**To:** Design office
**Subject:** Kick-off, metal-chip briquetting press

Foundries and turning shops sell their wet brass, aluminium and steel chips cheaply, because loose chips burn off in the furnace. They want to press them into briquettes and remelt them. We will build a hydraulic briquetting press, complete with feed conveyor, power unit and control console. We plan 40 a year.

**Briquettes**
- Round and 120 mm across, to suit the customers' furnace chargers; about 5 kg in steel or brass.
- Cold, without binder, so at least 240 MPa on the face.

**Output**
- 900 kg an hour of dense brass chips.
- 600 kg an hour of steel turnings as loose as 0.3 kg per litre.

**Handling**
- Chips are shovelled in over an edge no more than 600 mm above the floor.
- Briquettes must drop into the customers' bins, whose rims stand 600 mm high.
- Coolant pressed out of the chips must be caught and drained.
- An emergency stop at each place where people work.

**Site**
- A bay of 7 x 4.2 m with 4 m of headroom, not counting the supply cable.
- No more than 10 t dry.
- 400 V three-phase, no more than 35 kW connected.

**Duty**
- One shift, 2000 hours a year, every stroke at full force.
- Five years before any major repair to frame or main cylinder.

**Cost**
- Works cost of about 90 000 euros.

**Our shop**
- We are heavy-plate fabricators with a machine shop. The lathe takes work up to 400 mm long, and our largest tap is M36.

Please come back with a layout, the sums behind it and an honest list of weak spots.

The designer's answer:

## What 240 MPa and 20 seconds ask for

At 5 kg each, 900 kg an hour is 180 briquettes, or 20 s apiece. Loose turnings at 600 kg an hour allow 30 s.

I choose a 432 mm bore at 21.5 MPa: 146 600 mm² x 21.5 = 3150 kN. On a 119.8 mm punch that is 279 MPa. The rod of the small cylinder inside the bore takes off 53 kN, which leaves about 275 MPa. All load cases start from 3150 kN.

## Layouts weighed

| Question | Chosen | Alternative, and why it loses |
|---|---|---|
| Frame | Four columns on a 650 mm square | C-frame of two 76 mm plates, 700 deep: 1.73 MNm tilts it 2.3 mrad, 1 mm over the punch's length against 0.1 mm of clearance a side |
| Ram travel | Small rapid cylinder; the main bore fills by gravity | Pump fills the main cylinder both ways: 53.5 + 40.2 litres at 300 L/min take 18.7 s of the 20 |
| Ejection | Anvil slides away, punch pushes through | Knock-out from below: a 120 mm hole takes half the section of the 152 mm core under the die |
| Filling | Two rams pack the charge from the side | Gravity: 5 kg at 0.3 kg/L is 16.7 litres, a column 1.47 m high in a 120 mm die |
| Overhead tank | Beside the rapid cylinder | Above the rapid cylinder: 4.2 m high, over the headroom |
| Conveyor | Cleated belt at 55° | At 35° it is 1.28 m longer, making 7.4 m in a 7 m bay |

## Closing 3150 kN inside the frame

The force runs from punch through briquette, anvil and wear plate into the lower beam. There a 152 mm square core and four diagonal girders carry it to the column nuts. The girders are 152 mm thick and 217 mm deep, notched at their ends over the nuts.

A shouldered column over 2 m long won't go in our lathe. Each column is therefore a plain 127 mm sleeve on an M85 x 4 tie rod. A rod carries 788 kN; over 5185 mm² of thread that is 152 MPa. A tensioner stretches each rod with 950 kN, so the sleeves stay clamped at full force. With preload counted, I estimate 245 MPa in the rod.

The crown is a box of two 76 mm plates, webs and tubes. It saves about 0.45 t against a solid block, which serves the 10 t limit.

The barrel is 508 mm pipe bored to 432. Hoop stress at the bore is 21.5 x (254² + 216²)/(254² − 216²) = 134 MPa. A neck on the flange and a cup in the cap keep both butt welds out of the corners.

## Fifty-three litres a stroke

The ram travels 365 mm. The 100 mm rapid cylinder runs it down while oil falls from the overhead tank through a 100 mm prefill valve. The pump then only has to press: 70 L/min at 21.5 MPa is 25 kW, so a 30 kW motor does. All small cylinders and the ram's travel together take about 41 litres a cycle, or 8 s at 300 L/min. Pressing and switching come on top; I estimate 17 s, and 26 s with loose turnings. At that flow, though, the ram's descent would draw oil through the prefill valve at 12 m/s, too fast to fill by gravity. The ram must be throttled, and both times reworked from the valve's flow curve before release.

## From loose chips to a full die

A cross ram shears the chips off under the hopper and shoves them into a channel 122 mm wide. The feed pusher packs them under the punch with 201 kN (160 mm bore at 10 MPa), about 11 MPa on its nose. Loose turnings go in as two halves. The cylinder's thrust returns through trunnions and side plates to the die housing.

The punch ends its stroke 2.6 mm below the die. The anvil withdraws 220 mm, which uncovers the bore by 30 mm, and its return shoves the briquette out. Each briquette pushes the row up a chute to bin height.

Punch and head are 469 mm long together, too long to turn in one. The head is therefore screwed on, which leaves the punch a plain 435 mm bar, sawn and ground without the lathe. With a 56 mm pad drawn out, they lift clear within the 481 mm under the ram.

## Lifting chips from a shovel's height

The belt moves at 25 rpm x 6 teeth x 63.5 mm = 9.5 m/min. That brings 75 cleats of about 0.9 litres a minute, or 20 kg at 0.3 kg/L. At 900 kg an hour the press needs 15.

## Pieces and processes at 40 a year

Forty a year doesn't pay for casting patterns, so the large pieces are cut from stock plate, pipe and bar.

| Pieces | Material | Process and what it asks |
|---|---|---|
| Beams | S355, skirts S235 | Flame-cut, welded, stress-relieved; then the seats of columns, collars and barrel milled, one set-up to a beam |
| Die housing, side plates | S355 | Flame-cut, welded; bores and faces cut afterwards |
| Column sleeves; tie rods | C45, chromed; 42CrMo4 | Ends ground square; threads rolled on bar at pitch diameter |
| Barrel, cap, flange | S355 | Welded, bored, honed; 6.4 mm a side to bore out |
| Ram | 42CrMo4 | Ground, chromed; tapered lead-in for the seals |
| Punch, die, anvil | O1 tool steel | Holes first, then hardened and ground |
| Chamber block; guide | C45; phosphor bronze | Milled, chamber induction hardened; turned |
| Pusher, liner, roof | Wear steel, 450 HB | Cut and ground; few threads |
| Base, casing, tanks, console | S235 | Laser-cut, folded, welded, painted |

Bought: the small cylinders, pump set, valves, cooler, seals, belt, gearmotor, bearings and electrics. The cylinders' rod ends are M36, our largest tap.

## Order of assembly

1. Weld the frames and mill their seats.
2. Slip the lower nuts in through the beam's corner windows; screw in the tie rods.
3. Fit wear plate, die housing, die, anvil, feed box, chamber, rams and hopper.
4. Build the main cylinder into the crown.
5. Stand sleeves and collars, lower the crown, tension the rods and run the nuts down.
6. Fit the punch, centre the die on it, then ream and dowel the housing.
7. Add rapid cylinder, prefill valve and tank, then chute with its cover, conveyor, fines pan, power unit and console. Anchor the console to the floor.

## Check against the brief

| Target | Verdict |
|---|---|
| 240 MPa, 120 mm briquette | Met: about 275 MPa in a 120 mm die |
| 900 and 600 kg/h | To be reworked with the ram throttled, then tested: 17 and 26 s estimated, about 1060 and 690 kg/h; the hourly limit set below caps brass at 900, which at 17 s leaves 9 minutes an hour for stops |
| Loading edge 600 mm | Met: 425 mm, 460 at the cheeks |
| Bin rim 600 mm | Met: lowest edge at the chute's end 708 mm |
| Coolant | Met: the base tray catches what the die presses out and drains at both ends. The cross box's fines slot lies 280 mm behind the tray, so a pan of 400 x 240 mm with its own drain stands under it, held to the tray by a screwed strap. It holds 9 litres and must be emptied before it runs over |
| Emergency stops | Met: on the console, on the conveyor's rear side by the loading tray, and on the chute's side near its end, where bins are changed and the console's button is 2 m away. All three are in one circuit |
| 7 x 4.2 m, 4 m high | Met: 6.14 x 3.66 m, under 4 m deep with the pump motor's cable on the floor; 3.46 m high |
| 10 t dry | To be confirmed by weighing: 8 to 8.5 t estimated |
| 35 kW | Met: 30.55 kW of motor rating |
| Five years | To be tested: 1.8 million cycles asked (2.1 million if it runs at 17 s throughout), about two million estimated. The controller therefore allows no more than 180 briquettes an hour, which keeps it to 1.8 million. The girders' notches have the least margin; inspect them yearly. A fatigue calculation of notches, barrel welds and rod threads must first back the estimate; whatever falls short must be strengthened, the notches by a larger radius |
| 90 000 euros | Not costed. Stock plate, catalogue cylinders and the 30 kW motor serve it, but a priced parts list with shop hours has to show it |

Trade-offs I accept, though the chute's cover still needs a relief valve and its trials:
- A long row may ride up at the chute's foot, and a 5 kg briquette could go over the 60 mm sides onto someone's foot. A bolted cover therefore closes the slope, 105 mm above its floor; a steel briquette stands about 80 mm high (5 kg at 5.5 kg/L). At the foot, where briquettes come in level from the wear plate, the cover's edge leaves them only 89 mm, and a taller one would strike it. Aluminium is therefore charged at about 2 kg, which stands 74 mm high at 2.4 kg/L. Slots let the cover move 10 mm up or down, though at the lowest setting an 80 mm briquette no longer clears the edge, and trials on the first press must set its height. They must also show that no row jams under it: the anvil's cylinder can shove with 74 kN (125 mm bore at 60 bar), more than the cover holds. Its return therefore needs a relief valve set below the cover's strength, which the valve bank lacks so far. The last 0.4 m of the chute stays open on top; if a briquette climbs there, the cover must be lengthened.
- The room under the main piston only breathes and drains, so only the rapid cylinder's 116 kN lifts the ram.
- With preload, the tie rods' factor on yield is about 2.3 to 2.7.
- O1 costs less than a 12% chrome die steel but wears sooner.
- A hard pull could tip a console that stands free, so its plinth has two foot plates for four M12 anchors. A pull of 1 kN at the top edge, 1.17 m up, puts up to 1.9 kN on each rear anchor, 315 mm behind the plinth's front edge. The anchors come with the press, but the customer's floor must hold them.

The model that follows leaves out the console's anchors, which sit in the customer's floor. Nor has it a guard round the punch yet, though the collar comes down to 10 mm above the chamber and would crush a hand. We must add an interlocked one between the columns before any press is built. The limit of 180 briquettes an hour is a setting of the controller; we make it at commissioning and hand over no press without it.

design.py (build123d, millimetres) builds the pieces and their assembly, and ends with product, the parts list, where each made piece names the folder of its shop programs. Its other words: bodies: what moves as one, the first standing still; joins: how the copies of a body hold; joints: a tree, each at 0 in the pose drawn; after: joints that move first; holds_by: the pair that keeps a setting, or hand, or load; stops: copies that meet at the end of a range; couples: gears, screws, belts and cables; cables: drawn only; order: each copy with the way it comes from, and how far; show: about six seconds of the product at work; yearly: how many are made in a year; spec: the ratings, loads, sizes and flows of such a product. Part 1 of 4:

FILE: design.py
"""Four-column chip briquetting press, 3150 kN, with belt conveyor, power unit and console."""
from collections import namedtuple
from math import cos, radians, sin, tan

from build123d import *


# Stock: sheet and plate in the shop's inch gauges, and bar in inch steps
T2, T3, T5, T6, T10, T13, T16, T19 = 2.66, 3.04, 4.76, 6.35, 9.53, 12.7, 15.88, 19.05
T25, T38, T51, T76, T102, T152, TUBE_WALL = 25.4, 38.1, 50.8, 76.2, 101.6, 152.4, 3.175
PITCH = {6: 1, 8: 1.25, 10: 1.5, 12: 1.75, 16: 2, 20: 2.5, 33.25: 2.309, 36: 2}
CORE = {m: round(m - pitch, 1 if m < 25 else 0) for m, pitch in PITCH.items()}
CLEAR, SINK_D = {6: 7, 8: 10, 10: 11, 12: 14, 16: 18, 20: 22}, {10: 24.4, 12: 20, 16: 26, 20: 33}
G1 = 33.25  # ISO 228 pipe port
BREAK, CHAMFER = 1, 2
PLAY, TIGHT = 0.1, 0.09  # off a running shaft; onto a pressed bush, whose seat and skin are both ground
FACING, SEAT = 2, 4  # milled off a plate or edge that must lie true; depth of a seat that centres a piece
CLINCH_HOLE, RIVET_NUT_HOLE, RIVET_NUT_HEAD, LUG_T = 8.7, 9, 1.5, 2  # for M6 in sheet and tube; an earth lug's palm

# The way that a piece's own z points in the product
UP, DOWN, FRONT, BACK = Rot(0, 0, 0), Rot(180, 0, 0), Rot(90, 0, 0), Rot(-90, 0, 0)
RIGHT, LEFT = Rot(0, 90, 0), Rot(0, -90, 0)
ACROSS = Plane.YZ.location  # like RIGHT, with the piece's y upward
ON, UNDER = (Align.CENTER, Align.CENTER, Align.MIN), (Align.CENTER, Align.CENTER, Align.MAX)


def grid(dx, dy, x=0, y=0):
    return [(x + i * dx / 2, y + j * dy / 2) for i in (-1, 1) for j in (-1, 1)]


def pair(dx, dy, x=0, y=0):
    return [(x - dx / 2, y - dy / 2), (x + dx / 2, y + dy / 2)]


def ring(d, count, start=0):
    return [(p.position.X, p.position.Y) for p in PolarLocations(d / 2, count, start)]


def around(centre, points):
    return [(centre[0] + x, centre[1] + y) for x, y in points]


def spots(points, z=0, facing=UP):
    return [Pos(x, y, z) * facing for x, y in points]


# Base tray
BASE_LEFT, BASE_RIGHT, BASE_FRONT, BASE_REAR, BASE_H = -2200, 610, -620, 840, 155
BASE_L, BASE_W, BASE_LIP = BASE_RIGHT - BASE_LEFT, BASE_REAR - BASE_FRONT, 8
BASE_X, BASE_Y = (BASE_LEFT + BASE_RIGHT) / 2, (BASE_FRONT + BASE_REAR) / 2
BASE_WALL_H = BASE_H - T6 - T13
WELL_LEFT, WELL_STEP, WELL_RIGHT, WELL_Y, WELL_WIDE = -1520, -450, 450, 430, 590
BASE_RIBS, DECK_EARTH = (WELL_LEFT - T13, WELL_STEP - T13, WELL_RIGHT), (-1400, 470)
LIMBER_D, LIMBERS, BASE_DRAIN_H = 100, (-600, 0, 600), 30  # pressed-out coolant runs under the ribs to a port in each end
HOOK_X, HOOK_Z = (-1655, -45), 135
FOOT_L, FOOT_W, FOOT_HOLES = 260, 100, pair(220, 0)
FOOT_Z = BASE_H + T13

# Press frame
BEAM, BEAM_R, WELD_GAP = 820, 50, 0.1
BED_Z, CROWN_Z, CROWN_H = 340, 1575, 380
CROWN_TOP, WEB_H = CROWN_Z + CROWN_H, CROWN_H - 2 * T76
SPAN = 650
COLUMNS, COLUMN_R = grid(SPAN, SPAN), SPAN / 2 ** 0.5
BED_FACE_W, BED_PLATE_Z, BED_LOW, BED_BOTTOM_W, NUT_Z, NUT_WINDOW = 560, BED_Z + FACING - T76, 11, 720, 112, (160, 103)
GIRDER_H, GIRDER_END_H = BED_PLATE_Z - BED_LOW - T38, BED_PLATE_Z - NUT_Z + FACING
GIRDER_NOSE, GIRDER_NOTCH, GIRDER_NOTCH_R, GIRDER_HOLE, NUT_SEAT = 72, 375, 68, 90, 138
GIRDER_V, WEB_V = 73, 22  # double bevels at the girders' inner ends and at both ends of the crown's webs
COLUMN_D, COLUMN_WALL, COLLAR_D, COLLAR_H, SEAT_D, SEAT_WALL = 127, 15.875, 138, 80, 139.7, 22.225
COLUMN_SEAT, COLUMN_Z = COLUMN_D + 2 * PLAY, BED_Z + FACING - SEAT
COLUMN_L = CROWN_Z - COLLAR_H + SEAT - COLUMN_Z
TIE_BAR, TIE_M, TIE_PITCH = 82.55, 85, 4  # peeled h11 bar, at the pitch diameter (82.4) of the thread that is rolled on it
TIE_THREAD, TIE_CHAMFER, TIE_HOLE, TIE_Z, TIE_L = 190, 3, 96, 9, 2106
NUT_D, NUT_H, NUT_HOLE, NUT_HOLE_DEPTH, NUT_HOLES, NUT_LOCK_L = 132, 100, 12, 8, 6, 20

# Main cylinder: 432 bore at 21.5 MPa gives 3150 kN; the punch face then bears 279 MPa. It only presses: the rapid
# cylinder runs the ram down and lifts it (116 kN), and the room under the piston breathes and drains into the oil tank
BARREL_D, BARREL_WALL, BORE, BARREL_Z, BARREL_L = 508, 44.45, 432, 1654, 556  # the wall as bought, with 6.4 to bore out
LEAD_IN, LEAD_IN_L = 4, 4 / tan(radians(30))  # wherever a seal is pushed over an edge
BEVEL_IN, BEVEL_OUT = 14, 18  # the cap's double bevel; the butt weld that fills it, ground flush, is not drawn
CAP_Z, CAP_H, CAP_HOLE, CUP_H, CUP_R = BARREL_Z + BARREL_L, 330, 127, 75, 40
CAP_TOP, CAP_FACE_D, CAP_PORT, RAPID_SPIGOT, RAPID_SPIGOT_H = CAP_Z + CAP_H - FACING, 430, [(0, 155)], 130, 10
FLANGE_D, FLANGE_Z, FLANGE_SPIGOT = 635, 1480, 620
FLANGE_T, FLANGE_H = CROWN_Z + SEAT - FLANGE_Z, BARREL_Z - FLANGE_Z
FLANGE_R, FLANGE_V, CROWN_RELIEF = 20, 35, 14  # the neck's radius and weld bevel, and the crown's chamfer over that radius
FLANGE_HOLES, CROWN_HOLE = ring(585, 8, 22.5), 524
GLAND_D, SPIGOT_H, SPIGOT_D, GLAND_HOLES, GLAND_PORT = 498, 55, BORE - 2 * PLAY, ring(468, 32), [(125, 125)]
GLAND_Z = FLANGE_Z + SPIGOT_H - T102
GLAND_GROOVE = (421, 8.5, 75)  # root diameter, width, height of its middle
BUSH_D, BUSH_RIM_D, BUSH_RIM_H, BUSH_SEAT = 250, 270, 19, T102 - 20  # sunk, so that the piston lands on steel
BUSH_GROOVE, ROD_GROOVE, WIPER_GROOVE, WIPER_LAND = (242, 6, 62), (235, 15, 40), (227, 8, 10), 221
STROKE, RAM_D, RAM_Z, PISTON_D, REGISTER = 365, 215, 1425, 431, 6
BUSH_BORE = RAM_D + 0.2  # it closes by 0.08 when pressed in, and the ram's chrome takes 0.05
PISTON_Z = GLAND_Z + T102 + STROKE
RAM_L = PISTON_Z + REGISTER - RAM_Z
SEAL_GROOVE, BAND_GROOVES = (407, 13, 51), [(428.9, 20, 19), (428.9, 20, 83)]
FACE_RING_D, FACE_RING_W, FACE_RING_DEPTH, PISTON_HOLES = 183, 7, 4, ring(130, 6)
VALVE_Z, FLAT_X, FLAT_H, PAD_T, PAD_W, PAD_H = 2400, -238, 170, 74, 170, 150
PAD_X, PREFILL_D, VALVE_RING, VALVE_HOLES = FLAT_X - PAD_T, 100, 115, grid(130, 112)

# Tooling
BRIQUETTE_D, PUNCH_D, PUNCH_Z, HEAD_D, HEAD_H, HEAD_SINK = 120, 119.8, 900, 150, 34, 21
PUNCH_PAD_D, PUNCH_PAD_H = 230, 56  # with the pad drawn out, the punch lifts clear of its guide
PUNCH_TOP = RAM_Z - PUNCH_PAD_H
PUNCH_L = PUNCH_TOP - HEAD_H - PUNCH_Z
CLAMP_D, CLAMP_H, CLAMP_BORE, CLAMP_SEAT, CLAMP_GAP, CLAMP_SINK, CLAMP_HOLES = 210, 49, 121, 151, 1, 13, ring(180, 6)
HOUSING, HOUSING_TOP = 400, 690
BLOCK_W, TUNNEL_TOP = HOUSING - 2 * T51, HOUSING_TOP - T152
BLOCK_T, TOE_T, DIE_CLEAR = T152 - FACING, T76 - FACING, (130, 5)  # the die stands proud of the tunnel's roof
ROOF_Z = HOUSING_TOP - BLOCK_T
TUNNEL_W = BLOCK_W - 2 * T76
TOE, TOE_SCREW_Y, TOE_SCREW_X, GUSSET_X, GUSSET_H = 70, 240, (-165, -40, 40, 165), 102, 240
TOE_SCREWS = [(x, s * TOE_SCREW_Y) for s in (-1, 1) for x in TOE_SCREW_X]
DOWEL_D, DOWEL_L, DOWELS = 16, 100, pair(0, 2 * TOE_SCREW_Y)  # reamed once the die is centred on the punch
DIE_D, DIE_HEAD_D, DIE_SUNK, DIE_RELIEF = 190, 215, 22, 30
DIE_L, DIE_NECK, DIE_SINK_D = 190, T152 - DIE_SUNK, DIE_HEAD_D + 1  # its top lies 0.5 under the feed liner's
DIE_BORE = [(BRIQUETTE_D / 2 + r, z) for r, z in ((0.4, 0), (0, DIE_RELIEF), (0, DIE_L - 3), (1, DIE_L))]
WEAR_LEFT, WEAR_RIGHT, WEAR_SCREWS = -365, 245, grid(560, 80, -60)
WEAR_T = T38 - 0.6
WEAR_Z = BED_Z + WEAR_T
ANVIL_L, ANVIL_W, ANVIL_H = 260, 139.7, TUNNEL_TOP - WEAR_Z - 0.3
CHAMBER_L, CHAMBER_W, CHAMBER_H, CHAMBER_SCREWS = 340, 260.35, 254, grid(180, 214)  # a 10 x 10 1/4 inch billet
GUIDE_D, GUIDE_L, CHAMBER_SINK, END_SINK, CHAMBER_RECESS = 150, 55, 22, 70, DIE_L - T152 + 0.3
GUIDE_RIM_D, GUIDE_RIM_H, GUIDE_HOLES, GREASE_Z, GREASE_GROOVE = 205, 12, ring(176, 4, 45), 23, (2, 5)
CHAMBER_TOP = HOUSING_TOP + CHAMBER_H

# Feeder
CHANNEL, FEED_LEFT, FEED_RIGHT, WALL_H = 122, -1190, -CHAMBER_L / 2, T152 + T13
LINER_Z, WALL_Y = HOUSING_TOP + T25, (CHANNEL + T38) / 2
CHANNEL_Z, COVER_Z = LINER_Z + T13, LINER_Z + WALL_H
FEED_Z, COVER_TOP, ANVIL_Z = CHANNEL_Z + T152 / 2, COVER_Z + T51, WEAR_Z + ANVIL_H / 2
CHAMBER_SLOT = COVER_Z - HOUSING_TOP + 1.5  # with room for the rolling tolerance of floor and liner
END_SCREWS = [(s * WALL_Y, FEED_Z + dz) for s in (-1, 1) for dz in (-44, 0, 44)]
CROSS_X, CROSS_W, CROSS_END, CROSS_EDGE, CROSS_LEG_Y = -636, 302, 1190, 220, 640
CROSS_LEFT, CROSS_RIGHT = CROSS_X - CROSS_W / 2, CROSS_X + CROSS_W / 2
WALL_SCREW_X, CROSS_SCREW_Y = (-1150, -890, -430, -250), (760, 1140)
COVER_SCREWS = ([(x, s * WALL_Y) for s in (-1, 1) for x in WALL_SCREW_X]
                + [(CROSS_X + s * (CROSS_W + T38) / 2, y) for s in (-1, 1) for y in CROSS_SCREW_Y])
LINER_SCREWS = [(-1100, 0), (CROSS_X, 0), (-220, 0), (CROSS_X, 560), (CROSS_X, 1060)]
FEED_RIB_X, FEED_RIB_W, THROAT_Y, THROAT_L = (FEED_LEFT + 20, -890), 25, 450, 330
KNIFE_Y, KNIFE_ANGLE, FINES_SLOT = THROAT_Y - THROAT_L / 2, 60, (240, 70)
KNIFE_EDGE = KNIFE_Y + T13 / tan(radians(KNIFE_ANGLE))
PAN_L, PAN_W, PAN_H, PAN_DRAIN_H, PAN_Y = 400, 240, 100, 38, CROSS_END - FINES_SLOT[1] / 2  # on the floor, under the fines slot
PAN_STRAP_W, PAN_SCREWS = 80, pair(50, 0, CROSS_X, BASE_REAR - 40)
PUSHER_L, PUSHER_LIP, PUSHER_W, PUSHER_H, CROSS_RAM_L = 315, 35, CHANNEL - 2, T152 - 1, 560
SIDE_Y, SIDE_LEFT, SIDE_TOP, SIDE_KNEE, SIDE_NECK = 180, -1795, 948, -1475, (-385, 606)
LEG_X, LEG_W, LEG_TOP, SIDE_HEEL, TIE_X = -1662, 88.9, 545, (-935, 280), -1140
TRUNNIONS = [(-1610, FEED_Z), (-790, ANVIL_Z)]
TRUNNION_D, TRUNNION_BLOCK, TRUNNION_L = 80, 220, 30
COVER_D, COVER_T, COVER_SPIGOT, COVER_HOLES = 214, 20, 120, ring(165, 4)
COVER_L, COVER_SOCKET = SIDE_Y - TRUNNION_BLOCK / 2 - 1, TRUNNION_L + 2
SWITCH_D, SWITCH_X, SWITCH_SCREWS = 18, -178, [(-255, 0), (-305, 0)]
SWITCH_Z = (PUNCH_TOP - STROKE + 2, RAM_Z - 30)  # the pad covers the lower one once the briquette is out of the die

# Bought cylinders; reach: from the front face to the rod's shoulder, as drawn; out: stroke used, as drawn
Jack = namedtuple("Jack", "outer bore rod stroke length reach out")
FEED = Jack(205, 160, 90, 800, 1050, 77, 0)
SLIDE = Jack(150, 125, 70, 220, 530, 340, 220)
CROSS = Jack(100, 80, 45, 550, 770, 53, 0)
RAPID = Jack(140, 100, 56, 400, 900, CAP_TOP - PISTON_Z - T102, 0)  # outlasts the ram's stroke, so its rod never stops the main piston
ROD_M, ROD_STUD, SHIM_D = 36, 40, 70  # all rod ends are M36, the shop's largest tap
JACK_GLAND, JACK_PISTON, JACK_FLANGE = 100, 80, 25
RAPID_HOLES, CROSS_HOLES, RAPID_RING = ring(195, 8, 22.5), grid(120, 110), 153
PUSHER_X, CROSS_RAM_Y = -PUSHER_LIP - FEED.stroke, CROSS_END + T38 - CROSS.reach - T3 - CROSS_RAM_L
FEED_X, SLIDE_X = PUSHER_X - PUSHER_L - T3 - FEED.reach, -ANVIL_L / 2 - SLIDE.reach

# Hopper: left, right, front and rear of its foot and of its rim
HOPPER_FOOT, HOPPER_RIM, HOPPER_TOP, HOPPER_EDGE = (-1000, -480, 280, 620), (-1325, -480, 100, 800), 1585, 50
HOPPER_Z, HOPPER_SCREWS = COVER_TOP + T10, grid(440, 410, -740, THROAT_Y)

# Prefill tank
TANK_X, TANK_Z, TANK_L, TANK_W, TANK_H, TANK_LIP = -560, 2700, 485, 580, 680, 4
POST, POST_Y, POST_Z = 63.5, 230, 1660
TANK_PAD_L, TANK_PAD_W, TANK_PAD_HOLES = 200, 100, pair(60, 0, -45)
TANK_PAD_X, POST_TOP = -BEAM / 2 - TANK_PAD_L / 2 + 10, TANK_Z - T16 - T13
NECK_D, NECK_Z, PILOT_L, SLEEVE_D, SLEEVE_WALL, SLEEVE_Z, SLEEVE_L = 114.3, 2600, 445, 128, 7, 2535, 110
PIPE_D, PIPE_WALL, PIPE_OUT, OVERFLOW = 63.5, TUBE_WALL, 70, (-140, 200)
PIPE_HOLE, OVERFLOW_H = PIPE_D + 2 * WELD_GAP, 450  # 63 litres of room above it take the 53 of a stroke
TANK_VENTS, TANK_HATCH, PORT_HOLE = pair(280, 0, 0, 200), (0, -70), 36

# Chute
CHUTE_R, LEDGE = 10, 23  # briquettes drop off the wear plate's end, which keeps the row from sliding back under the die
CHUTE_W, CHUTE_SLOPE, CHUTE_START, CHUTE_KNEE, CHUTE_END, CHUTE_SIDE = 150, 19.5, WEAR_RIGHT + 2, 1280, 1580, 60
CHUTE_LOW = WEAR_Z - LEDGE
CHUTE_Z = CHUTE_LOW + (CHUTE_KNEE - CHUTE_START) * tan(radians(CHUTE_SLOPE))
CHUTE_FOOT_X, CHUTE_LEG_X, CHUTE_LEG_Y, SPLAY, CHUTE_BAR_Z = 360, 1325, 45, 15, 300
HOLD_START, HOLD_L, HOLD_SCREWS = 40, 950, (100, 930)  # the cover that holds the row down, measured up the slope
HOLD_H, HOLD_LEG, HOLD_SCREW_H, HOLD_SLOT, CHUTE_STOP_X = 105, 95, 35, 20, 1390  # heights are from the chute's floor

# Conveyor: the belt's centre line runs from the tail round two knees to the head; 25 rpm give 9.5 m/min and
# 75 cleats of 0.9 litres a minute, which is 20 kg of loose turnings at 0.3 kg a litre
CONVEYOR_Y, CASING_W, SLOPE, KNEE_R = 500, 400, 55, 300
HEAD_X, HEAD_Z, KNEE_X, TAIL_Z = -1075, 1975, -1410, 220
BELT_PITCH, BELT_TEETH, BELT_RUN, SLAT_W, ROLLER_D = 63.5, 6, 54, 300, 20
CLEAT_H, CLEAT_W, WING_H, WING_COVER_W = 45, 260, 30, 57.15
BELT_R, INSIDE_W = BELT_PITCH / 2 / sin(radians(180 / BELT_TEETH)), CASING_W - 2 * T5
RISE, HALF_TURN = HEAD_Z - TAIL_Z, tan(radians(SLOPE / 2))
LOW_KNEE_X = KNEE_X - RISE / tan(radians(SLOPE))
TAIL_X = (LOW_KNEE_X - BELT_RUN * BELT_PITCH + RISE / sin(radians(SLOPE)) + HEAD_X - KNEE_X
          - 2 * KNEE_R * (2 * HALF_TURN - radians(SLOPE)))
CASING_LOW, CASING_RIM, CASING_HIGH, SEAM = T102 - TAIL_Z, 110, 237, 170  # from the centre line; seam from the upper knee
CASING_LEFT, CASING_RIGHT, HOOD_LOW, HOOD_TOP, TRAY_RIGHT = -3790, -755, 1830, 2240, -2760
TROUGH_Z, TRAY_Z, TRAY_W, TRAY_TOP = TAIL_Z + CASING_LOW, TAIL_Z + CASING_RIM, 800, 425
CASING_FEET, FLARE_IN, FLARE_RISE, TAIL_COVER_L = (-3705, -2650), 150, 65, 190
RIB_W, RIB_Z, INCLINE_RIB_L, TRACK_W, TRACK_END = 19.05, 2093, 1650, 38.1, 95
CLEAN_OUT, CLEAN_OUT_Z, CLEAN_OUT_DOOR, TROUGH_DRAIN_X = (320, 190), 206, (384, 210), -3500
CLEAN_OUT_HOLES, STOP_BOX, STOP_PLACE = grid(356, 150), (68, 68, 55), (175, 1650)
STAND_X, BRACE_Z, JUNCTION_Z = -1677, 456, 1320
SADDLE_X, SADDLE_L, SADDLE_LOW = -1268, 284, 2035
SHAFT_D, SHAFT_FIT, SHAFT_END, SHAFT_HOLE, BEARING_HOLES = 31.75, 31.7, 245, 45, grid(83, 83)  # 1 1/4 inch bright bar
TAKE_UP, TAKE_UP_X = 40, TAIL_X - 15  # its travel and the middle of that: enough to take one slat out
WHEEL_Y, WHEEL_TIP, KEY_W, KEY_H, KEY_DEEP, KEY_L, KEY_TOP = 164, 72, 10, 8, 5, 32, 19.2  # DIN 6885 A 10 x 8 x 32
CHAIN_PITCH, CHAIN_TEETH, CHAIN_LINKS, CHAIN_ROLLER, CHAIN_Y, CHAIN_LEAN = 25.4, 15, 50, 15.88, 268, 18  # ISO 606 16B-1
CHAIN_R, CHAIN_C = CHAIN_PITCH / 2 / sin(radians(180 / CHAIN_TEETH)), (CHAIN_LINKS - CHAIN_TEETH) / 2 * CHAIN_PITCH
MOTOR_X, MOTOR_Z = HEAD_X - CHAIN_C * sin(radians(CHAIN_LEAN)), HEAD_Z + CHAIN_C * cos(radians(CHAIN_LEAN))
MOTOR_H, MOTOR_FOOT, MOTOR_FOOT_Y, MOTOR_FOOT_HOLES = 120, (170, 140), 110, grid(140, 100)
MOTOR_HOLES = [(x, y + MOTOR_FOOT_Y) for x, y in MOTOR_FOOT_HOLES]
GUARD_R, GUARD_Y, GUARD_SCREWS = 90, 310, [(-1150, 2150), (-1150, 2215)]
SADDLE_TOP, SPACER, GUARD_H = MOTOR_Z - MOTOR_H - T2, (15.875, TUBE_WALL), 63.5

# Power unit
OIL_X, OIL_Y, OIL_L, OIL_W, OIL_H, SKID, SKID_L = 520, 2400, 1450, 1000, 1130, 101.6, 2050
OIL_FRONT, OIL_RIGHT, OIL_Z = OIL_Y - OIL_W / 2, OIL_X + OIL_L / 2, SKID + T6
OIL_TOP, SKID_Y = OIL_Z + OIL_H + T13, 400
PUMP_X, PUMP_Y, PUMP_PLATE, PUMP_H = -520, 230, (520, 900), 200
PUMP_HOLES, PUMP_EARTH = grid(318, 305, 0, PUMP_Y), (230, 30)  # IEC 200L feet
COOLER_X, COOLER_Z, COOLER_L, COOLER_D, COOLER_OFF, COOLER_FEET, COOLER_PORT = 770, 1080, 1040, 219, 180, (-280, 280), 400
BANK, BANK_HOLES, FILTER, FILTER_HOLES = (420, -380), grid(520, 160), (-130, -340), ring(190, 4, 45)

HATCH, HATCH_D, HATCH_RING, HATCH_HOLES = (250, 180), 300, 313, ring(360, 4, 45)
DIP_PIPES, BREATHERS, LEAK_PORT, DRAIN = [(-620, 0), (-620, 200)], pair(150, 0, -375, 300), (-400, -400), (OIL_L / 2 - 60, 0)
SUCTION_D, SUCTION_L, SUCTION_OUT, SUCTION_Y, TAP_L = 88.9, 120, 30, PUMP_Y - 630, 100  # 0.9 m/s at 300 L/min
GAUGE_L, GAUGE_Z = 254, 850

# Console: the middle line of its sheet, seen from the side
CONSOLE_X, CONSOLE_Y, CONSOLE_W, CONSOLE_D, PLINTH_H, DOOR_TOP = 1790, 1750, 1000, 430, 100, 730
DESK = [(T2 / 2, 1066), (60, 1066), (545, 917), (545, 875), (CONSOLE_D, 780), (CONSOLE_D, DOOR_TOP)]
BACK_LINE = [(CONSOLE_D + T2 / 2, T2 / 2), (0, T2 / 2), (0, 1066 + T2 / 2)]
GEAR_PLATE = [(T2 / 2, 160), (30, 160), (30, 660), (T2 / 2, 660)]
DOOR_HOLES, GLAND_ROW, BUTTON_ROW, ISOLATOR = grid(880, 620), [200, 300, 400, 500, 600], [700, 850], (70, 730)
BUTTON_HOLE, CABLE_HOLE = 22.5, 40.5  # IEC 60947 22 mm buttons; M40 cable glands
KEYHOLE_D = 14  # the door hangs on its two upper screws
STARTER_PLACE, STARTER_SIZE, PANEL_PLACE, PANEL, PANEL_DEPTH = (410, 250), (380, 300, 160), 350, (260, 320), 80
PANEL_HOLES = grid(PANEL[0] + 24, PANEL[1] + 24)


# Features that many pieces share

def slab(outline, thick):
    with BuildSketch() as face:
        Polygon(*outline, align=None)
    extrude(face.sketch, amount=thick, dir=(0, 0, 1))


def spin(profile):
    with BuildSketch(Plane.XZ) as half:
        Polygon(*profile, align=None)
    revolve(half.sketch.faces(), axis=Axis.Z)

def fold(line, thick, width, radius=None):
    """Sheet bent along its middle line; the inside radius is 1.5 thicknesses unless given."""
    with BuildSketch() as section:
        with BuildLine():
            FilletPolyline(*line, radius=(radius or 1.5 * thick) + thick / 2)
        trace(line_width=thick)
    extrude(section.sketch, amount=width, dir=(0, 0, 1))


def drill(d, depth, places):
    with Locations(*places):
        Cylinder(d / 2, depth, align=UNDER, mode=Mode.SUBTRACT)


def blind(d, depth, places):
    drill(d, depth, places)
    with Locations(*[place * Pos(0, 0, -depth) for place in places]):
        Cone(0, d / 2, 0.3 * d, align=UNDER, mode=Mode.SUBTRACT)


def tap(m, depth, places):
    drill(m, depth, places)
    blind(CORE[m], depth + 3 * PITCH[m], places)


def groove(root, width, z, outside):
    """A groove round the z axis, from its root to the diameter that it opens into."""
    with BuildSketch(Plane.XZ) as cut:
        with Locations(((root + outside) / 4, z)):
            Rectangle(abs(outside - root) / 2, width)
    revolve(cut.sketch.faces(), axis=Axis.Z, mode=Mode.SUBTRACT)


def boss(d, length, places):
    with Locations(*places):
        Cylinder(d / 2, length, align=ON)


def block(size, place):
    with Locations(place):
        Box(*size, align=ON)


def hexagon(flats, height, z=0, mode=Mode.ADD):
    with BuildSketch(Plane.XY.offset(z)) as face:
        RegularPolygon(flats / 2, 6, major_radius=False)
    extrude(face.sketch, amount=height, mode=mode)


def plate(outline, thick, *holes):
    """A flat piece from (length, width), a diameter or a list of corners; holes as (diameter, points)."""
    with BuildPart() as piece:
        if isinstance(outline, list):
            slab(outline, thick)
        elif isinstance(outline, tuple):
            Box(*outline, thick, align=ON)
        else:
            Cylinder(outline / 2, thick, align=ON)
        for d, points in holes:
            drill(d, thick, spots(points, thick))
    return piece.part


def pipe(d, wall, length):
    return plate(d, length, (d - 2 * wall, [(0, 0)]))


def folded(line, thick, width, radius=None):
    with BuildPart() as piece:
        fold(line, thick, width, radius)
    return piece.part


def square_tube(side, wall, length, start=0, end=0):
    """Along z; each end is mitred about y."""
    with BuildPart() as tube:
        with BuildSketch(Plane.XY.offset(-side)):
            RectangleRounded(side, side, 2 * wall)
            RectangleRounded(side - 2 * wall, side - 2 * wall, wall, mode=Mode.SUBTRACT)
        extrude(amount=length + 2 * side)
        split(bisect_by=Plane(Rot(0, -start, 0)), keep=Keep.TOP)
        split(bisect_by=Plane(Pos(0, 0, length) * Rot(0, -end, 0)), keep=Keep.BOTTOM)
    return tube.part


def u_line(width, leg):
    return [(-width / 2, leg), (-width / 2, 0), (width / 2, 0), (width / 2, leg)]


def l_line(length, width, thick):
    """Half the wall of a tank; two close it."""
    x, y = (length - thick) / 2, (width - thick) / 2
    return [(-x - thick / 2, -y), (x, -y), (x, y - thick / 2)]


CENTRE = [(0, 0)]


# Base tray

def make_base_floor():
    return plate((BASE_L + 2 * BASE_LIP, BASE_W + 2 * BASE_LIP), T6)


def make_base_side():
    return plate((BASE_L, BASE_WALL_H), T13)


BASE_WALL = (BASE_W - 2 * T13, BASE_WALL_H)


def make_base_end():
    return plate(BASE_WALL, T13, (G1, [(0, BASE_DRAIN_H - BASE_WALL_H / 2)]))


def make_base_rib():
    return plate(BASE_WALL, T13, (LIMBER_D, [(y, -BASE_WALL_H / 2) for y in LIMBERS]))


LEG_FEET = pair(0, 2 * SIDE_Y - T38, LEG_X)
STAND_FEET = pair(0, CASING_W - POST, STAND_X, CONVEYOR_Y)
DECK_SCREWS = [(x + dx, y) for x, y in [*LEG_FEET, (CROSS_X, CROSS_LEG_Y), *STAND_FEET] for dx, _ in FOOT_HOLES]


def make_base_deck():
    with BuildPart() as deck:
        with BuildSketch():
            with Locations((BASE_X, BASE_Y)):
                Rectangle(BASE_L, BASE_W)
            for left, half in ((WELL_LEFT, WELL_Y), (WELL_STEP, WELL_WIDE)):
                with Locations(((left + WELL_RIGHT) / 2, 0)):
                    Rectangle(WELL_RIGHT - left, 2 * half, mode=Mode.SUBTRACT)
        extrude(amount=T13)
        drill(12, T13, spots(DECK_SCREWS, T13))
        drill(6, T13, spots([DECK_EARTH, *PAN_SCREWS], T13))
    return deck.part


def make_lifting_hook():
    with BuildPart() as hook:
        with BuildSketch():
            with BuildLine():
                Polyline((0, -45), (0, 0), (30, 0))
                RadiusArc((30, 0), (80, -50), 50)
                Polyline((80, -50), (80, -85), (50, -85), (50, -60))
                RadiusArc((50, -60), (35, -45), -15)
                Line((35, -45), (0, -45))
            make_face()
        extrude(amount=T19, dir=(0, 0, 1))
    return hook.part


def make_foot_plate():
    return plate((FOOT_L, FOOT_W), T13, (CLEAR[12], FOOT_HOLES))


# Lower beam, columns and crown. All seats of a beam are milled in one set-up after welding, so the ram stands square to the bed

def beam_plate():
    with BuildSketch() as face:
        RectangleRounded(BEAM - 2 * (T10 + WELD_GAP), BEAM - 2 * (T10 + WELD_GAP), BEAM_R - T10)
    extrude(face.sketch, amount=T76)
    drill(TIE_HOLE, T76, spots(COLUMNS, T76))


def make_bed_plate():
    face = T76 - FACING
    with BuildPart() as bed:
        beam_plate()
        with Locations((0, 0, face)):
            Box(BEAM, BED_FACE_W, FACING, align=ON, mode=Mode.SUBTRACT)
        drill(COLUMN_SEAT, SEAT, spots(COLUMNS, T76))
        drill(DOWEL_D, face, spots(DOWELS, face))
        tap(20, 40, spots(TOE_SCREWS, face))
        tap(10, 22, spots(WEAR_SCREWS, face))
        tap(12, 20, spots([(CHUTE_FOOT_X, y) for y, _ in FOOT_HOLES], face))
    return bed.part


GIRDER_TIP = COLUMN_R + GIRDER_NOSE


def make_bed_core():  # stands under the anvil
    return plate((T152, T152), GIRDER_H)


def girder_blank():
    """On edge along a diagonal of the beam, from the core outward, and notched over the nut."""
    with BuildPart() as blank:
        with BuildSketch():
            Polygon((T152 / 2, 0), (T152 / 2, -GIRDER_H), (GIRDER_NOTCH, -GIRDER_H), (GIRDER_NOTCH, -GIRDER_END_H),
                    (GIRDER_TIP, -GIRDER_END_H), (GIRDER_TIP, 0), align=None)
            with Locations((GIRDER_NOTCH, -GIRDER_END_H - GIRDER_NOTCH_R)):
                Circle(GIRDER_NOTCH_R, mode=Mode.SUBTRACT)
        extrude(amount=T152 / 2, both=True)
    return blank.part


def make_bed_girder():  # carries a quarter of the pressing force from under the anvil straight onto a nut
    with BuildPart() as girder:
        add(girder_blank())
        chamfer(girder.edges().filter_by(Axis.Y).group_by(Axis.X)[0], GIRDER_V)  # filled by the welds
        Box(SPAN + 2 * GIRDER_NOSE, BEAM, SPAN + 2 * GIRDER_NOSE, rotation=(0, 45, 0), mode=Mode.INTERSECT)
        with Locations(Pos(COLUMN_R, -GIRDER_END_H) * FRONT):
            CounterBoreHole(GIRDER_HOLE / 2, NUT_SEAT / 2, FACING)
    return girder.part


def make_bed_bottom():
    with BuildPart() as bottom:
        Box(BED_BOTTOM_W, BED_BOTTOM_W, T38, rotation=(0, 0, 45), align=ON)
        Box(BEAM - 40, BEAM - 40, T38, align=ON, mode=Mode.INTERSECT)
    return bottom.part


SKIRT = u_line(BEAM - T10, (BEAM - T10) / 2)


def make_bed_skirt():
    reach, height = NUT_WINDOW
    with BuildPart() as skirt:
        fold(SKIRT, T10, BED_Z - T6, BEAM_R - T10)
        with Locations(*SKIRT[1:3]):  # the lower nuts go in and are locked through its corners
            Box(2 * reach, 2 * reach, height, align=ON, mode=Mode.SUBTRACT)
    return skirt.part


def make_crown_skirt():
    return folded(SKIRT, T10, CROWN_H, BEAM_R - T10)


def make_crown_bottom():
    with BuildPart() as bottom:
        beam_plate()
        Hole(CROWN_HOLE / 2)
        drill(FLANGE_SPIGOT, SEAT, [DOWN])
        chamfer(bottom.edges().filter_by(GeomType.CIRCLE).group_by(Axis.Z)[1].sort_by(SortBy.RADIUS)[0], CROWN_RELIEF)
        drill(COLLAR_D, SEAT, spots(COLUMNS, 0, DOWN))
        tap(20, 40, spots(FLANGE_HOLES, SEAT, DOWN))
    return bottom.part


def make_crown_top():
    with BuildPart() as top:
        beam_plate()
        Hole(CROWN_HOLE / 2)
    return top.part


def make_crown_seat():
    return pipe(SEAT_D, SEAT_WALL, WEB_H)


def make_crown_web():
    with BuildPart() as web:
        Box(SPAN - SEAT_D, WEB_H, T51, align=ON)
        chamfer(web.edges().filter_by(Axis.Y), WEB_V)  # filled by the welds
    return web.part


def make_column():  # a sleeve on a preloaded tie rod, as the lathe is too short for a shouldered bar
    return pipe(COLUMN_D, COLUMN_WALL, COLUMN_L)


def make_tie_rod():
    with BuildPart() as rod:
        Cylinder(TIE_BAR / 2, TIE_L, align=ON)
        boss(TIE_M, TIE_THREAD, [Pos(), Pos(0, 0, TIE_L - TIE_THREAD)])
        chamfer(rod.edges().group_by(Axis.Z)[0] + rod.edges().group_by(Axis.Z)[-1], TIE_CHAMFER)
    return rod.part


def make_column_collar():
    with BuildPart() as collar:
        Cylinder((COLLAR_D - PLAY) / 2, COLLAR_H + SEAT, align=ON)
        Hole(TIE_HOLE / 2)
        chamfer(collar.edges().filter_by(GeomType.CIRCLE), BREAK)
        drill(COLUMN_SEAT, SEAT, [DOWN])
    return collar.part


PIN_HOLES = [Rot(0, 0, 360 * k / NUT_HOLES) * Pos(NUT_D / 2, 0, NUT_H / 2) * RIGHT for k in range(NUT_HOLES)]


def make_column_nut():  # run down while a hydraulic tensioner stretches the rod with 950 kN
    with BuildPart() as nut:
        Cylinder(NUT_D / 2, NUT_H, align=ON)
        Hole(TIE_M / 2)
        chamfer(nut.edges().filter_by(GeomType.CIRCLE), BREAK)
        blind(NUT_HOLE, NUT_HOLE_DEPTH, PIN_HOLES)  # for the tommy bar
        drill(10, NUT_D / 2, [Pos(0, NUT_D / 2, NUT_H / 2) * BACK])  # for the locking screw
    return nut.part


# Main cylinder

def make_barrel():
    return pipe(BARREL_D, (BARREL_D - BORE) / 2, BARREL_L)


def make_barrel_cap():  # its cup keeps the weld 75 below the corner, where the wall hardly bends
    face, port = CAP_TOP - CAP_Z, Pos(FLAT_X, 0, VALVE_Z - CAP_Z) * LEFT
    with BuildPart() as cap:
        spin([(BORE / 2, BEVEL_IN), (BORE / 2 + BEVEL_IN, 0), (BARREL_D / 2 - BEVEL_OUT, 0), (BARREL_D / 2, BEVEL_OUT),
              (BARREL_D / 2, CAP_H), (CAP_HOLE / 2, CAP_H), (CAP_HOLE / 2, CUP_H), (BORE / 2, CUP_H)])
        fillet(cap.edges().filter_by(GeomType.CIRCLE).filter_by_position(Axis.Z, CUP_H, CUP_H).sort_by(SortBy.RADIUS)[-1], CUP_R)
        drill(CAP_FACE_D, FACING, [Pos(0, 0, CAP_H)])
        drill(RAPID_SPIGOT, RAPID_SPIGOT_H + 1, [Pos(0, 0, face)])
        with Locations(port):
            Box(FLAT_H, BARREL_D, PAD_T, align=ON, mode=Mode.SUBTRACT)
        drill(PREFILL_D, -FLAT_X, [port])
        tap(20, 36, [port * Pos(z, y) for y, z in VALVE_HOLES])
        tap(20, 36, spots(RAPID_HOLES, face))
        drill(G1, 22, spots(CAP_PORT, face))
        drill(CORE[G1], face, spots(CAP_PORT, face))
    return cap.part


def make_barrel_flange():  # its neck keeps the butt weld to the barrel out of the corner; the weld's root is bored out
    with BuildPart() as flange:
        Cylinder(FLANGE_D / 2, FLANGE_T - SEAT - FACING, align=ON)
        Cylinder(FLANGE_SPIGOT / 2 - PLAY, FLANGE_T, align=ON)
        Cylinder(BARREL_D / 2, FLANGE_H, align=ON)
        fillet(flange.edges().filter_by(GeomType.CIRCLE).group_by(Axis.Z)[-2].sort_by(SortBy.RADIUS)[0], FLANGE_R)
        chamfer(flange.edges().group_by(Axis.Z)[-1], FLANGE_V)  # filled by the weld
        Hole(BORE / 2)
        Cone(BORE / 2 + LEAD_IN, BORE / 2, LEAD_IN_L, align=ON, mode=Mode.SUBTRACT)
        drill(CLEAR[20], FLANGE_T, spots(FLANGE_HOLES, FLANGE_T))
        tap(16, 30, spots(GLAND_HOLES, 0, DOWN))
    return flange.part


def make_valve_pad():  # the valve's screws pass through it; with both off, the barrel comes out of the crown
    with BuildPart() as pad:
        add(plate((PAD_W, PAD_H), PAD_T, (PREFILL_D, CENTRE), (CLEAR[20], VALVE_HOLES)))
        drill(VALVE_RING, FACE_RING_DEPTH, [Pos(0, 0, PAD_T)])
    return pad.part


def make_gland():
    with BuildPart() as gland:
        Cylinder(GLAND_D / 2, T102 - SPIGOT_H, align=ON)
        Cylinder(SPIGOT_D / 2, T102, align=ON)
        with Locations((0, 0, T102)):
            CounterBoreHole(BUSH_D / 2, (BUSH_RIM_D + 1) / 2, T102 - BUSH_SEAT)
        with Locations((0, 0, BUSH_SEAT)):
            Cone(BUSH_D / 2, BUSH_D / 2 + LEAD_IN, LEAD_IN_L, align=UNDER, mode=Mode.SUBTRACT)
        groove(*GLAND_GROOVE, BARREL_D)
        drill(CLEAR[16], T102 - SPIGOT_H, spots(GLAND_HOLES, 0, DOWN))
        drill(G1, 22, spots(GLAND_PORT, 0, DOWN))
        drill(CORE[G1], T102, spots(GLAND_PORT, 0, DOWN))
    return gland.part


def make_gland_bush():
    with BuildPart() as bush:
        Cylinder((BUSH_D + TIGHT) / 2, BUSH_SEAT, align=ON)
        boss(BUSH_RIM_D, BUSH_RIM_H, [Pos(0, 0, BUSH_SEAT)])
        Hole(BUSH_BORE / 2)
        drill(WIPER_LAND, WIPER_GROOVE[2], [DOWN])
        chamfer(bush.edges().filter_by(GeomType.CIRCLE).group_by(Axis.Z)[0], BREAK)
        chamfer(bush.edges().filter_by(GeomType.CIRCLE).group_by(Axis.Z)[-1], BREAK)
        groove(*BUSH_GROOVE, BUSH_RIM_D)
        groove(*ROD_GROOVE, RAM_D)
        groove(*WIPER_GROOVE, RAM_D)
    return bush.part


def make_piston():
    with BuildPart() as piston:
        Cylinder(PISTON_D / 2, T102, align=ON)
        for size in [SEAL_GROOVE, *BAND_GROOVES]:
            groove(*size, BORE)
        drill(RAM_D, REGISTER, [DOWN])
        groove(FACE_RING_D - FACE_RING_W, 2 * FACE_RING_DEPTH, REGISTER, FACE_RING_D + FACE_RING_W)
        drill(CLEAR[20], T102, spots(PISTON_HOLES, T102))
        tap(ROD_M, ROD_STUD + 5, [Pos(0, 0, T102)])
    return piston.part


def make_ram():
    r = (RAM_D - PLAY) / 2
    with BuildPart() as ram:
        spin([(0, 0), (r - LEAD_IN, 0), (r, LEAD_IN_L), (r, RAM_L), (0, RAM_L)])
        tap(20, 40, spots(PISTON_HOLES, RAM_L))
        tap(12, 26, spots(CLAMP_HOLES, 0, DOWN))
    return ram.part


# Tooling

def make_punch():
    with BuildPart() as punch:
        Cylinder(PUNCH_D / 2, PUNCH_L, align=ON)
        tap(20, 38, [Pos(0, 0, PUNCH_L)])
    return punch.part


def make_punch_head():  # screwed on as the lathe is too short for a headed punch
    with BuildPart() as head:
        Cylinder(HEAD_D / 2, HEAD_H, align=ON)
        chamfer(head.edges().filter_by(GeomType.CIRCLE), BREAK)
        with Locations((0, 0, HEAD_H)):
            CounterBoreHole(CLEAR[20] / 2, SINK_D[20] / 2, HEAD_SINK)
    return head.part


def make_punch_pad():
    with BuildPart() as pad:
        Cylinder(PUNCH_PAD_D / 2, PUNCH_PAD_H, align=ON)
        chamfer(pad.edges().filter_by(GeomType.CIRCLE), CHAMFER)
        drill(CLEAR[12], PUNCH_PAD_H, spots(CLAMP_HOLES, PUNCH_PAD_H))
    return pad.part


def make_punch_collar():
    with BuildPart() as collar:
        Cylinder(CLAMP_D / 2, CLAMP_H, align=ON)
        chamfer(collar.edges().filter_by(GeomType.CIRCLE), CHAMFER)
        Hole(CLAMP_BORE / 2)
        drill(CLAMP_SEAT, HEAD_H - CLAMP_GAP, [Pos(0, 0, CLAMP_H)])
        drill(CLEAR[12], CLAMP_H, spots(CLAMP_HOLES, CLAMP_H))
        drill(SINK_D[12], CLAMP_SINK, spots(CLAMP_HOLES, 0, DOWN))
    return collar.part


def make_die():
    body, head = (DIE_D - PLAY) / 2, (DIE_HEAD_D - PLAY) / 2
    with BuildPart() as die:
        spin([(body - CHAMFER, 0), (body, CHAMFER), (body, DIE_NECK), (head, DIE_NECK), (head, DIE_L - CHAMFER),
              (head - CHAMFER, DIE_L), *reversed(DIE_BORE)])
        fillet(die.edges().filter_by(GeomType.CIRCLE).filter_by_position(Axis.Z, DIE_NECK, DIE_NECK).sort_by(SortBy.RADIUS)[0], BREAK)
    return die.part

def make_die_block():
    with BuildPart() as holder:
        Box(HOUSING, BLOCK_W, BLOCK_T, align=ON)
        with Locations((0, 0, BLOCK_T)):
            CounterBoreHole(DIE_D / 2, DIE_SINK_D / 2, DIE_SUNK)
        chamfer(holder.edges().filter_by(GeomType.CIRCLE).group_by(Axis.Z)[1].sort_by(SortBy.RADIUS)[0], CHAMFER)
        drill(20, 36, spots(CHAMBER_SCREWS, BLOCK_T))
        drill(CORE[20], BLOCK_T, spots(CHAMBER_SCREWS, BLOCK_T))
    return holder.part


def make_housing_cheek():  # clear of the bed: the housing stands on its faced walls and feet
    return plate((HOUSING, HOUSING_TOP - BED_Z - FACING), T51)


def make_tunnel_wall(stock=0):
    height = ROOF_Z - BED_Z
    with BuildPart() as wall:
        block((HOUSING, height + stock, T76), Pos(0, (height - stock) / 2))
        with Locations((0, height - DIE_CLEAR[1] / 2)):
            Box(*DIE_CLEAR, T76, align=ON, mode=Mode.SUBTRACT)
    return wall.part


def make_housing_foot():
    y = HOUSING / 2 + TOE / 2 - TOE_SCREW_Y
    return plate((HOUSING, TOE), TOE_T, (CLEAR[20], [(x, y) for x in TOE_SCREW_X]), (DOWEL_D, [(0, y)]))


def make_housing_gusset():
    return plate([(0, 0), (TOE - 5, 0), (TOE - 5, 15), (15, GUSSET_H), (0, GUSSET_H)], T38)


def make_wear_plate():
    with BuildPart() as wear:
        with Locations(((WEAR_LEFT + WEAR_RIGHT) / 2, 0)):
            Box(WEAR_RIGHT - WEAR_LEFT, TUNNEL_W - 4, WEAR_T, align=ON)
        with Locations(*spots(WEAR_SCREWS, WEAR_T)):
            CounterSinkHole(CLEAR[10] / 2, SINK_D[10] / 2, counter_sink_angle=90)
    return wear.part

def make_anvil():
    with BuildPart() as anvil:
        Box(ANVIL_L, ANVIL_W, ANVIL_H, align=ON)
        tap(ROD_M, ROD_STUD + 5, [Pos(-ANVIL_L / 2, 0, ANVIL_H / 2) * LEFT])
    return anvil.part


GUIDE_NIPPLE = Pos(0, CHAMBER_W / 2, CHAMBER_H - GUIDE_L + GREASE_Z) * BACK


def make_chamber_block():
    ends = [Pos(CHAMBER_L / 2, y, z - HOUSING_TOP) * RIGHT for y, z in END_SCREWS]
    with BuildPart() as chamber:
        Box(CHAMBER_L, CHAMBER_W, CHAMBER_H, align=ON)
        with Locations((0, 0, CHAMBER_H)):
            CounterBoreHole(CHANNEL / 2, GUIDE_D / 2, GUIDE_L)
        with Locations((-CHAMBER_L / 2, 0)):
            Box(CHAMBER_L, CHANNEL, CHAMBER_SLOT, align=ON, mode=Mode.SUBTRACT)
        drill(DIE_HEAD_D, CHAMBER_RECESS, [DOWN])
        drill(GUIDE_RIM_D + 1, GUIDE_RIM_H, [Pos(0, 0, CHAMBER_H)])
        tap(10, 22, spots(GUIDE_HOLES, CHAMBER_H - GUIDE_RIM_H))
        drill(10, 10, [GUIDE_NIPPLE])  # M10 x 1
        drill(9, CHAMBER_W / 2, [GUIDE_NIPPLE])
        drill(CLEAR[20], CHAMBER_H, spots(CHAMBER_SCREWS, CHAMBER_H))
        drill(SINK_D[20], CHAMBER_SINK, spots(CHAMBER_SCREWS, CHAMBER_H))
        drill(CLEAR[16], CHAMBER_L, ends)
        drill(SINK_D[16], END_SINK, ends)
    return chamber.part


def make_guide_sleeve():  # screwed down by its rim and greased; its sharp lower edge scrapes the punch
    depth, width = GREASE_GROOVE
    with BuildPart() as sleeve:
        Cylinder((GUIDE_D - PLAY / 2) / 2, GUIDE_L - 0.5, align=UNDER)
        Cylinder(GUIDE_RIM_D / 2, GUIDE_RIM_H, align=UNDER)
        Hole(BRIQUETTE_D / 2)
        rings = sleeve.edges().filter_by(GeomType.CIRCLE).group_by(Axis.Z)
        chamfer([*rings[-1], rings[0].sort_by(SortBy.RADIUS)[-1]], BREAK)
        groove(GUIDE_D - 2 * depth, width, GREASE_Z - GUIDE_L, GUIDE_RIM_D)
        groove(BRIQUETTE_D + 2 * depth, width, GREASE_Z - GUIDE_L, BRIQUETTE_D - 1)
        drill(width - 1, GUIDE_D / 2, [Pos(0, GUIDE_D / 2, GREASE_Z - GUIDE_L) * BACK])
        with Locations(*GUIDE_HOLES):
            CounterSinkHole(CLEAR[10] / 2, SINK_D[10] / 2, counter_sink_angle=90)
    return sleeve.part


# Feeder

def side_plate(top_edge):
    window = ((-HOUSING / 2 - 165, WEAR_Z + 60), 190, 100)
    with BuildPart() as side:
        slab([(SIDE_LEFT, LEG_TOP + 22), (LEG_X - LEG_W / 2, LEG_TOP), (LEG_X + LEG_W / 2, LEG_TOP), SIDE_HEEL,
              (-BEAM / 2 - 5, SIDE_HEEL[1]), (-BEAM / 2 - 5, BED_Z + FACING), (-HOUSING / 2, BED_Z + FACING),
              (-HOUSING / 2, SIDE_NECK[1]), SIDE_NECK, *top_edge, (SIDE_KNEE, SIDE_TOP), (SIDE_LEFT, SIDE_TOP)], T38)
        with BuildSketch():
            with Locations(window[0]):
                SlotOverall(*window[1:])
        extrude(amount=T38, mode=Mode.SUBTRACT)
        drill(COVER_SPIGOT, T38, spots(TRUNNIONS, T38))
        drill(16, T38, spots([(x + dx, z + dz) for x, z in TRUNNIONS for dx, dz in COVER_HOLES], T38))
    return side.part


def make_front_side_plate():
    return side_plate([])


def make_rear_side_plate():  # notched under the cross box
    x = CROSS_X - CROSS_EDGE - 10
    rise = (SIDE_TOP - SIDE_NECK[1]) / (SIDE_NECK[0] - SIDE_KNEE)
    return side_plate([(CROSS_X, HOUSING_TOP - 5), (x, HOUSING_TOP - 5), (x, SIDE_TOP - rise * (x - SIDE_KNEE))])


def make_side_tie():
    return plate((2 * (SIDE_Y - T38), 100), T38)


def make_side_leg():
    return plate((LEG_W, LEG_TOP - FOOT_Z), T38)


def make_trunnion_cap():
    with BuildPart() as cap:
        Cylinder(COVER_D / 2, COVER_T, align=ON)
        Cylinder((COVER_SPIGOT - PLAY / 2) / 2, COVER_L, align=UNDER)
        chamfer(cap.edges().group_by(Axis.Z)[0] + cap.edges().group_by(Axis.Z)[-1], CHAMFER)
        drill(TRUNNION_D, COVER_SOCKET, [Pos(0, 0, -COVER_L) * DOWN])
        drill(CLEAR[16], COVER_T, spots(COVER_HOLES, COVER_T))
        drill(10, 10, [Pos(0, 0, COVER_T)])  # M10 x 1 for the grease nipple
        drill(9, COVER_T + COVER_L, [Pos(0, 0, COVER_T)])
    return cap.part


def tee(left, half, edge, end, *pad):
    """The outline of the feed channel with its cross branch."""
    return [(left, -half), (FEED_RIGHT, -half), (FEED_RIGHT, half), (CROSS_X + edge, half), (CROSS_X + edge, end),
            (CROSS_X - edge, end), *(pad or [(CROSS_X - edge, half)]), (left, half)]


def tongue(thick):
    """The floor runs on into the chamber block, up to the die."""
    with BuildSketch() as face:
        with Locations((FEED_RIGHT / 2, 0)):
            Rectangle(-FEED_RIGHT, CHANNEL - 2)
        Circle(DIE_HEAD_D / 2 + 1, mode=Mode.SUBTRACT)
    extrude(face.sketch, amount=thick)


def fines_slot(thick):
    """What gets behind the cross ram drops out here."""
    with Locations((CROSS_X, CROSS_END - FINES_SLOT[1] / 2)):
        Box(*FINES_SLOT, thick, align=ON, mode=Mode.SUBTRACT)


def make_feed_floor():
    with BuildPart() as floor:
        slab(tee(FEED_LEFT, CHAMBER_W / 2, CROSS_EDGE, CROSS_END + T38), T25)
        tongue(T25)
        fines_slot(T25)
        drill(10, T25, spots(LINER_SCREWS, T25))
    return floor.part


def make_feed_liner():
    with BuildPart() as liner:
        slab(tee(FEED_LEFT, CHANNEL / 2 - 1, CROSS_W / 2 - 1, CROSS_END - 1), T13)
        tongue(T13)
        fines_slot(T13)
        with Locations(*spots(LINER_SCREWS, T13)):
            CounterSinkHole(CLEAR[10] / 2, SINK_D[10] / 2, counter_sink_angle=90)
    return liner.part


def feed_wall(start, end, screws, end_screws=False):
    with BuildPart() as wall:
        block((end - start, T38, WALL_H), Pos((start + end) / 2, 0))
        tap(16, 26, spots([(x, 0) for x in screws if start < x < end], WALL_H))
        if end_screws:
            tap(16, 36, [Pos(end, 0, z - LINER_Z) * RIGHT for _, z in END_SCREWS[:3]])
    return wall.part


def make_feed_front_wall():
    return feed_wall(FEED_LEFT, FEED_RIGHT, WALL_SCREW_X, True)


def make_feed_left_wall():
    return feed_wall(FEED_LEFT, CROSS_LEFT, WALL_SCREW_X)


def make_feed_right_wall():
    return feed_wall(CROSS_RIGHT, FEED_RIGHT, WALL_SCREW_X, True)


def make_cross_wall():
    return feed_wall(WALL_Y + T38 / 2, CROSS_END, CROSS_SCREW_Y)


def make_cross_end():
    axis = FEED_Z - LINER_Z - WALL_H / 2
    return plate((CROSS_W + 2 * T38, WALL_H), T38, (SHIM_D + 6, [(0, axis)]), (16, [(x, y + axis) for x, y in CROSS_HOLES]))


def make_feed_rib():
    return plate((FEED_RIB_W, WALL_H - 1), T13)


PAN = u_line(PAN_W - T3, PAN_H - T3 / 2)


def make_pan_trough():  # catches the fines and coolant that get behind the cross ram
    with BuildPart() as pan:
        fold(PAN, T3, PAN_L)
        drill(PORT_HOLE, T3, [Pos(PAN_W / 2, PAN_DRAIN_H - T3 / 2, PAN_L / 2) * RIGHT])
    return pan.part


def make_pan_end():
    return plate((PAN_W, PAN_H), T3)


PAN_FRONT = PAN_Y - (PAN_W + T3) / 2
PAN_STRAP = [(BASE_REAR - 60, BASE_H + T3 / 2), (PAN_FRONT, BASE_H + T3 / 2), (PAN_FRONT, 40)]


def make_pan_strap():  # keeps the pan under the slot; the conveyor's cable runs below it
    with BuildPart() as strap:
        fold(PAN_STRAP, T3, PAN_STRAP_W)
        drill(CLEAR[6], T3, [Pos(y, BASE_H + T3, x - CROSS_X + PAN_STRAP_W / 2) * BACK for x, y in PAN_SCREWS])
    return strap.part


CROSS_LEG_TUBE = (T76, T6, HOUSING_TOP - FOOT_Z)


def make_cross_leg():
    return square_tube(*CROSS_LEG_TUBE)


def make_feed_roof(edge=KNIFE_Y):  # wear plate under the cover; the cross ram cuts the chips off on its bevel
    rear = THROAT_Y + THROAT_L / 2
    with BuildPart() as roof:
        slab(tee(FEED_LEFT, CHAMBER_W / 2, CROSS_EDGE, CROSS_END + T38), T13)
        with BuildSketch(Plane.YZ.offset(CROSS_LEFT)):
            Polygon((KNIFE_EDGE, 0), (rear, 0), (rear, T13), (edge, T13), align=None)
        extrude(amount=CROSS_W, mode=Mode.SUBTRACT)
        drill(14, T13, spots(pair(CROSS_W + 8, 0, CROSS_X, (KNIFE_Y + KNIFE_EDGE) / 2), T13))  # the wheel's run-out
        drill(CLEAR[16], T13, spots(COVER_SCREWS, T13))
    return roof.part
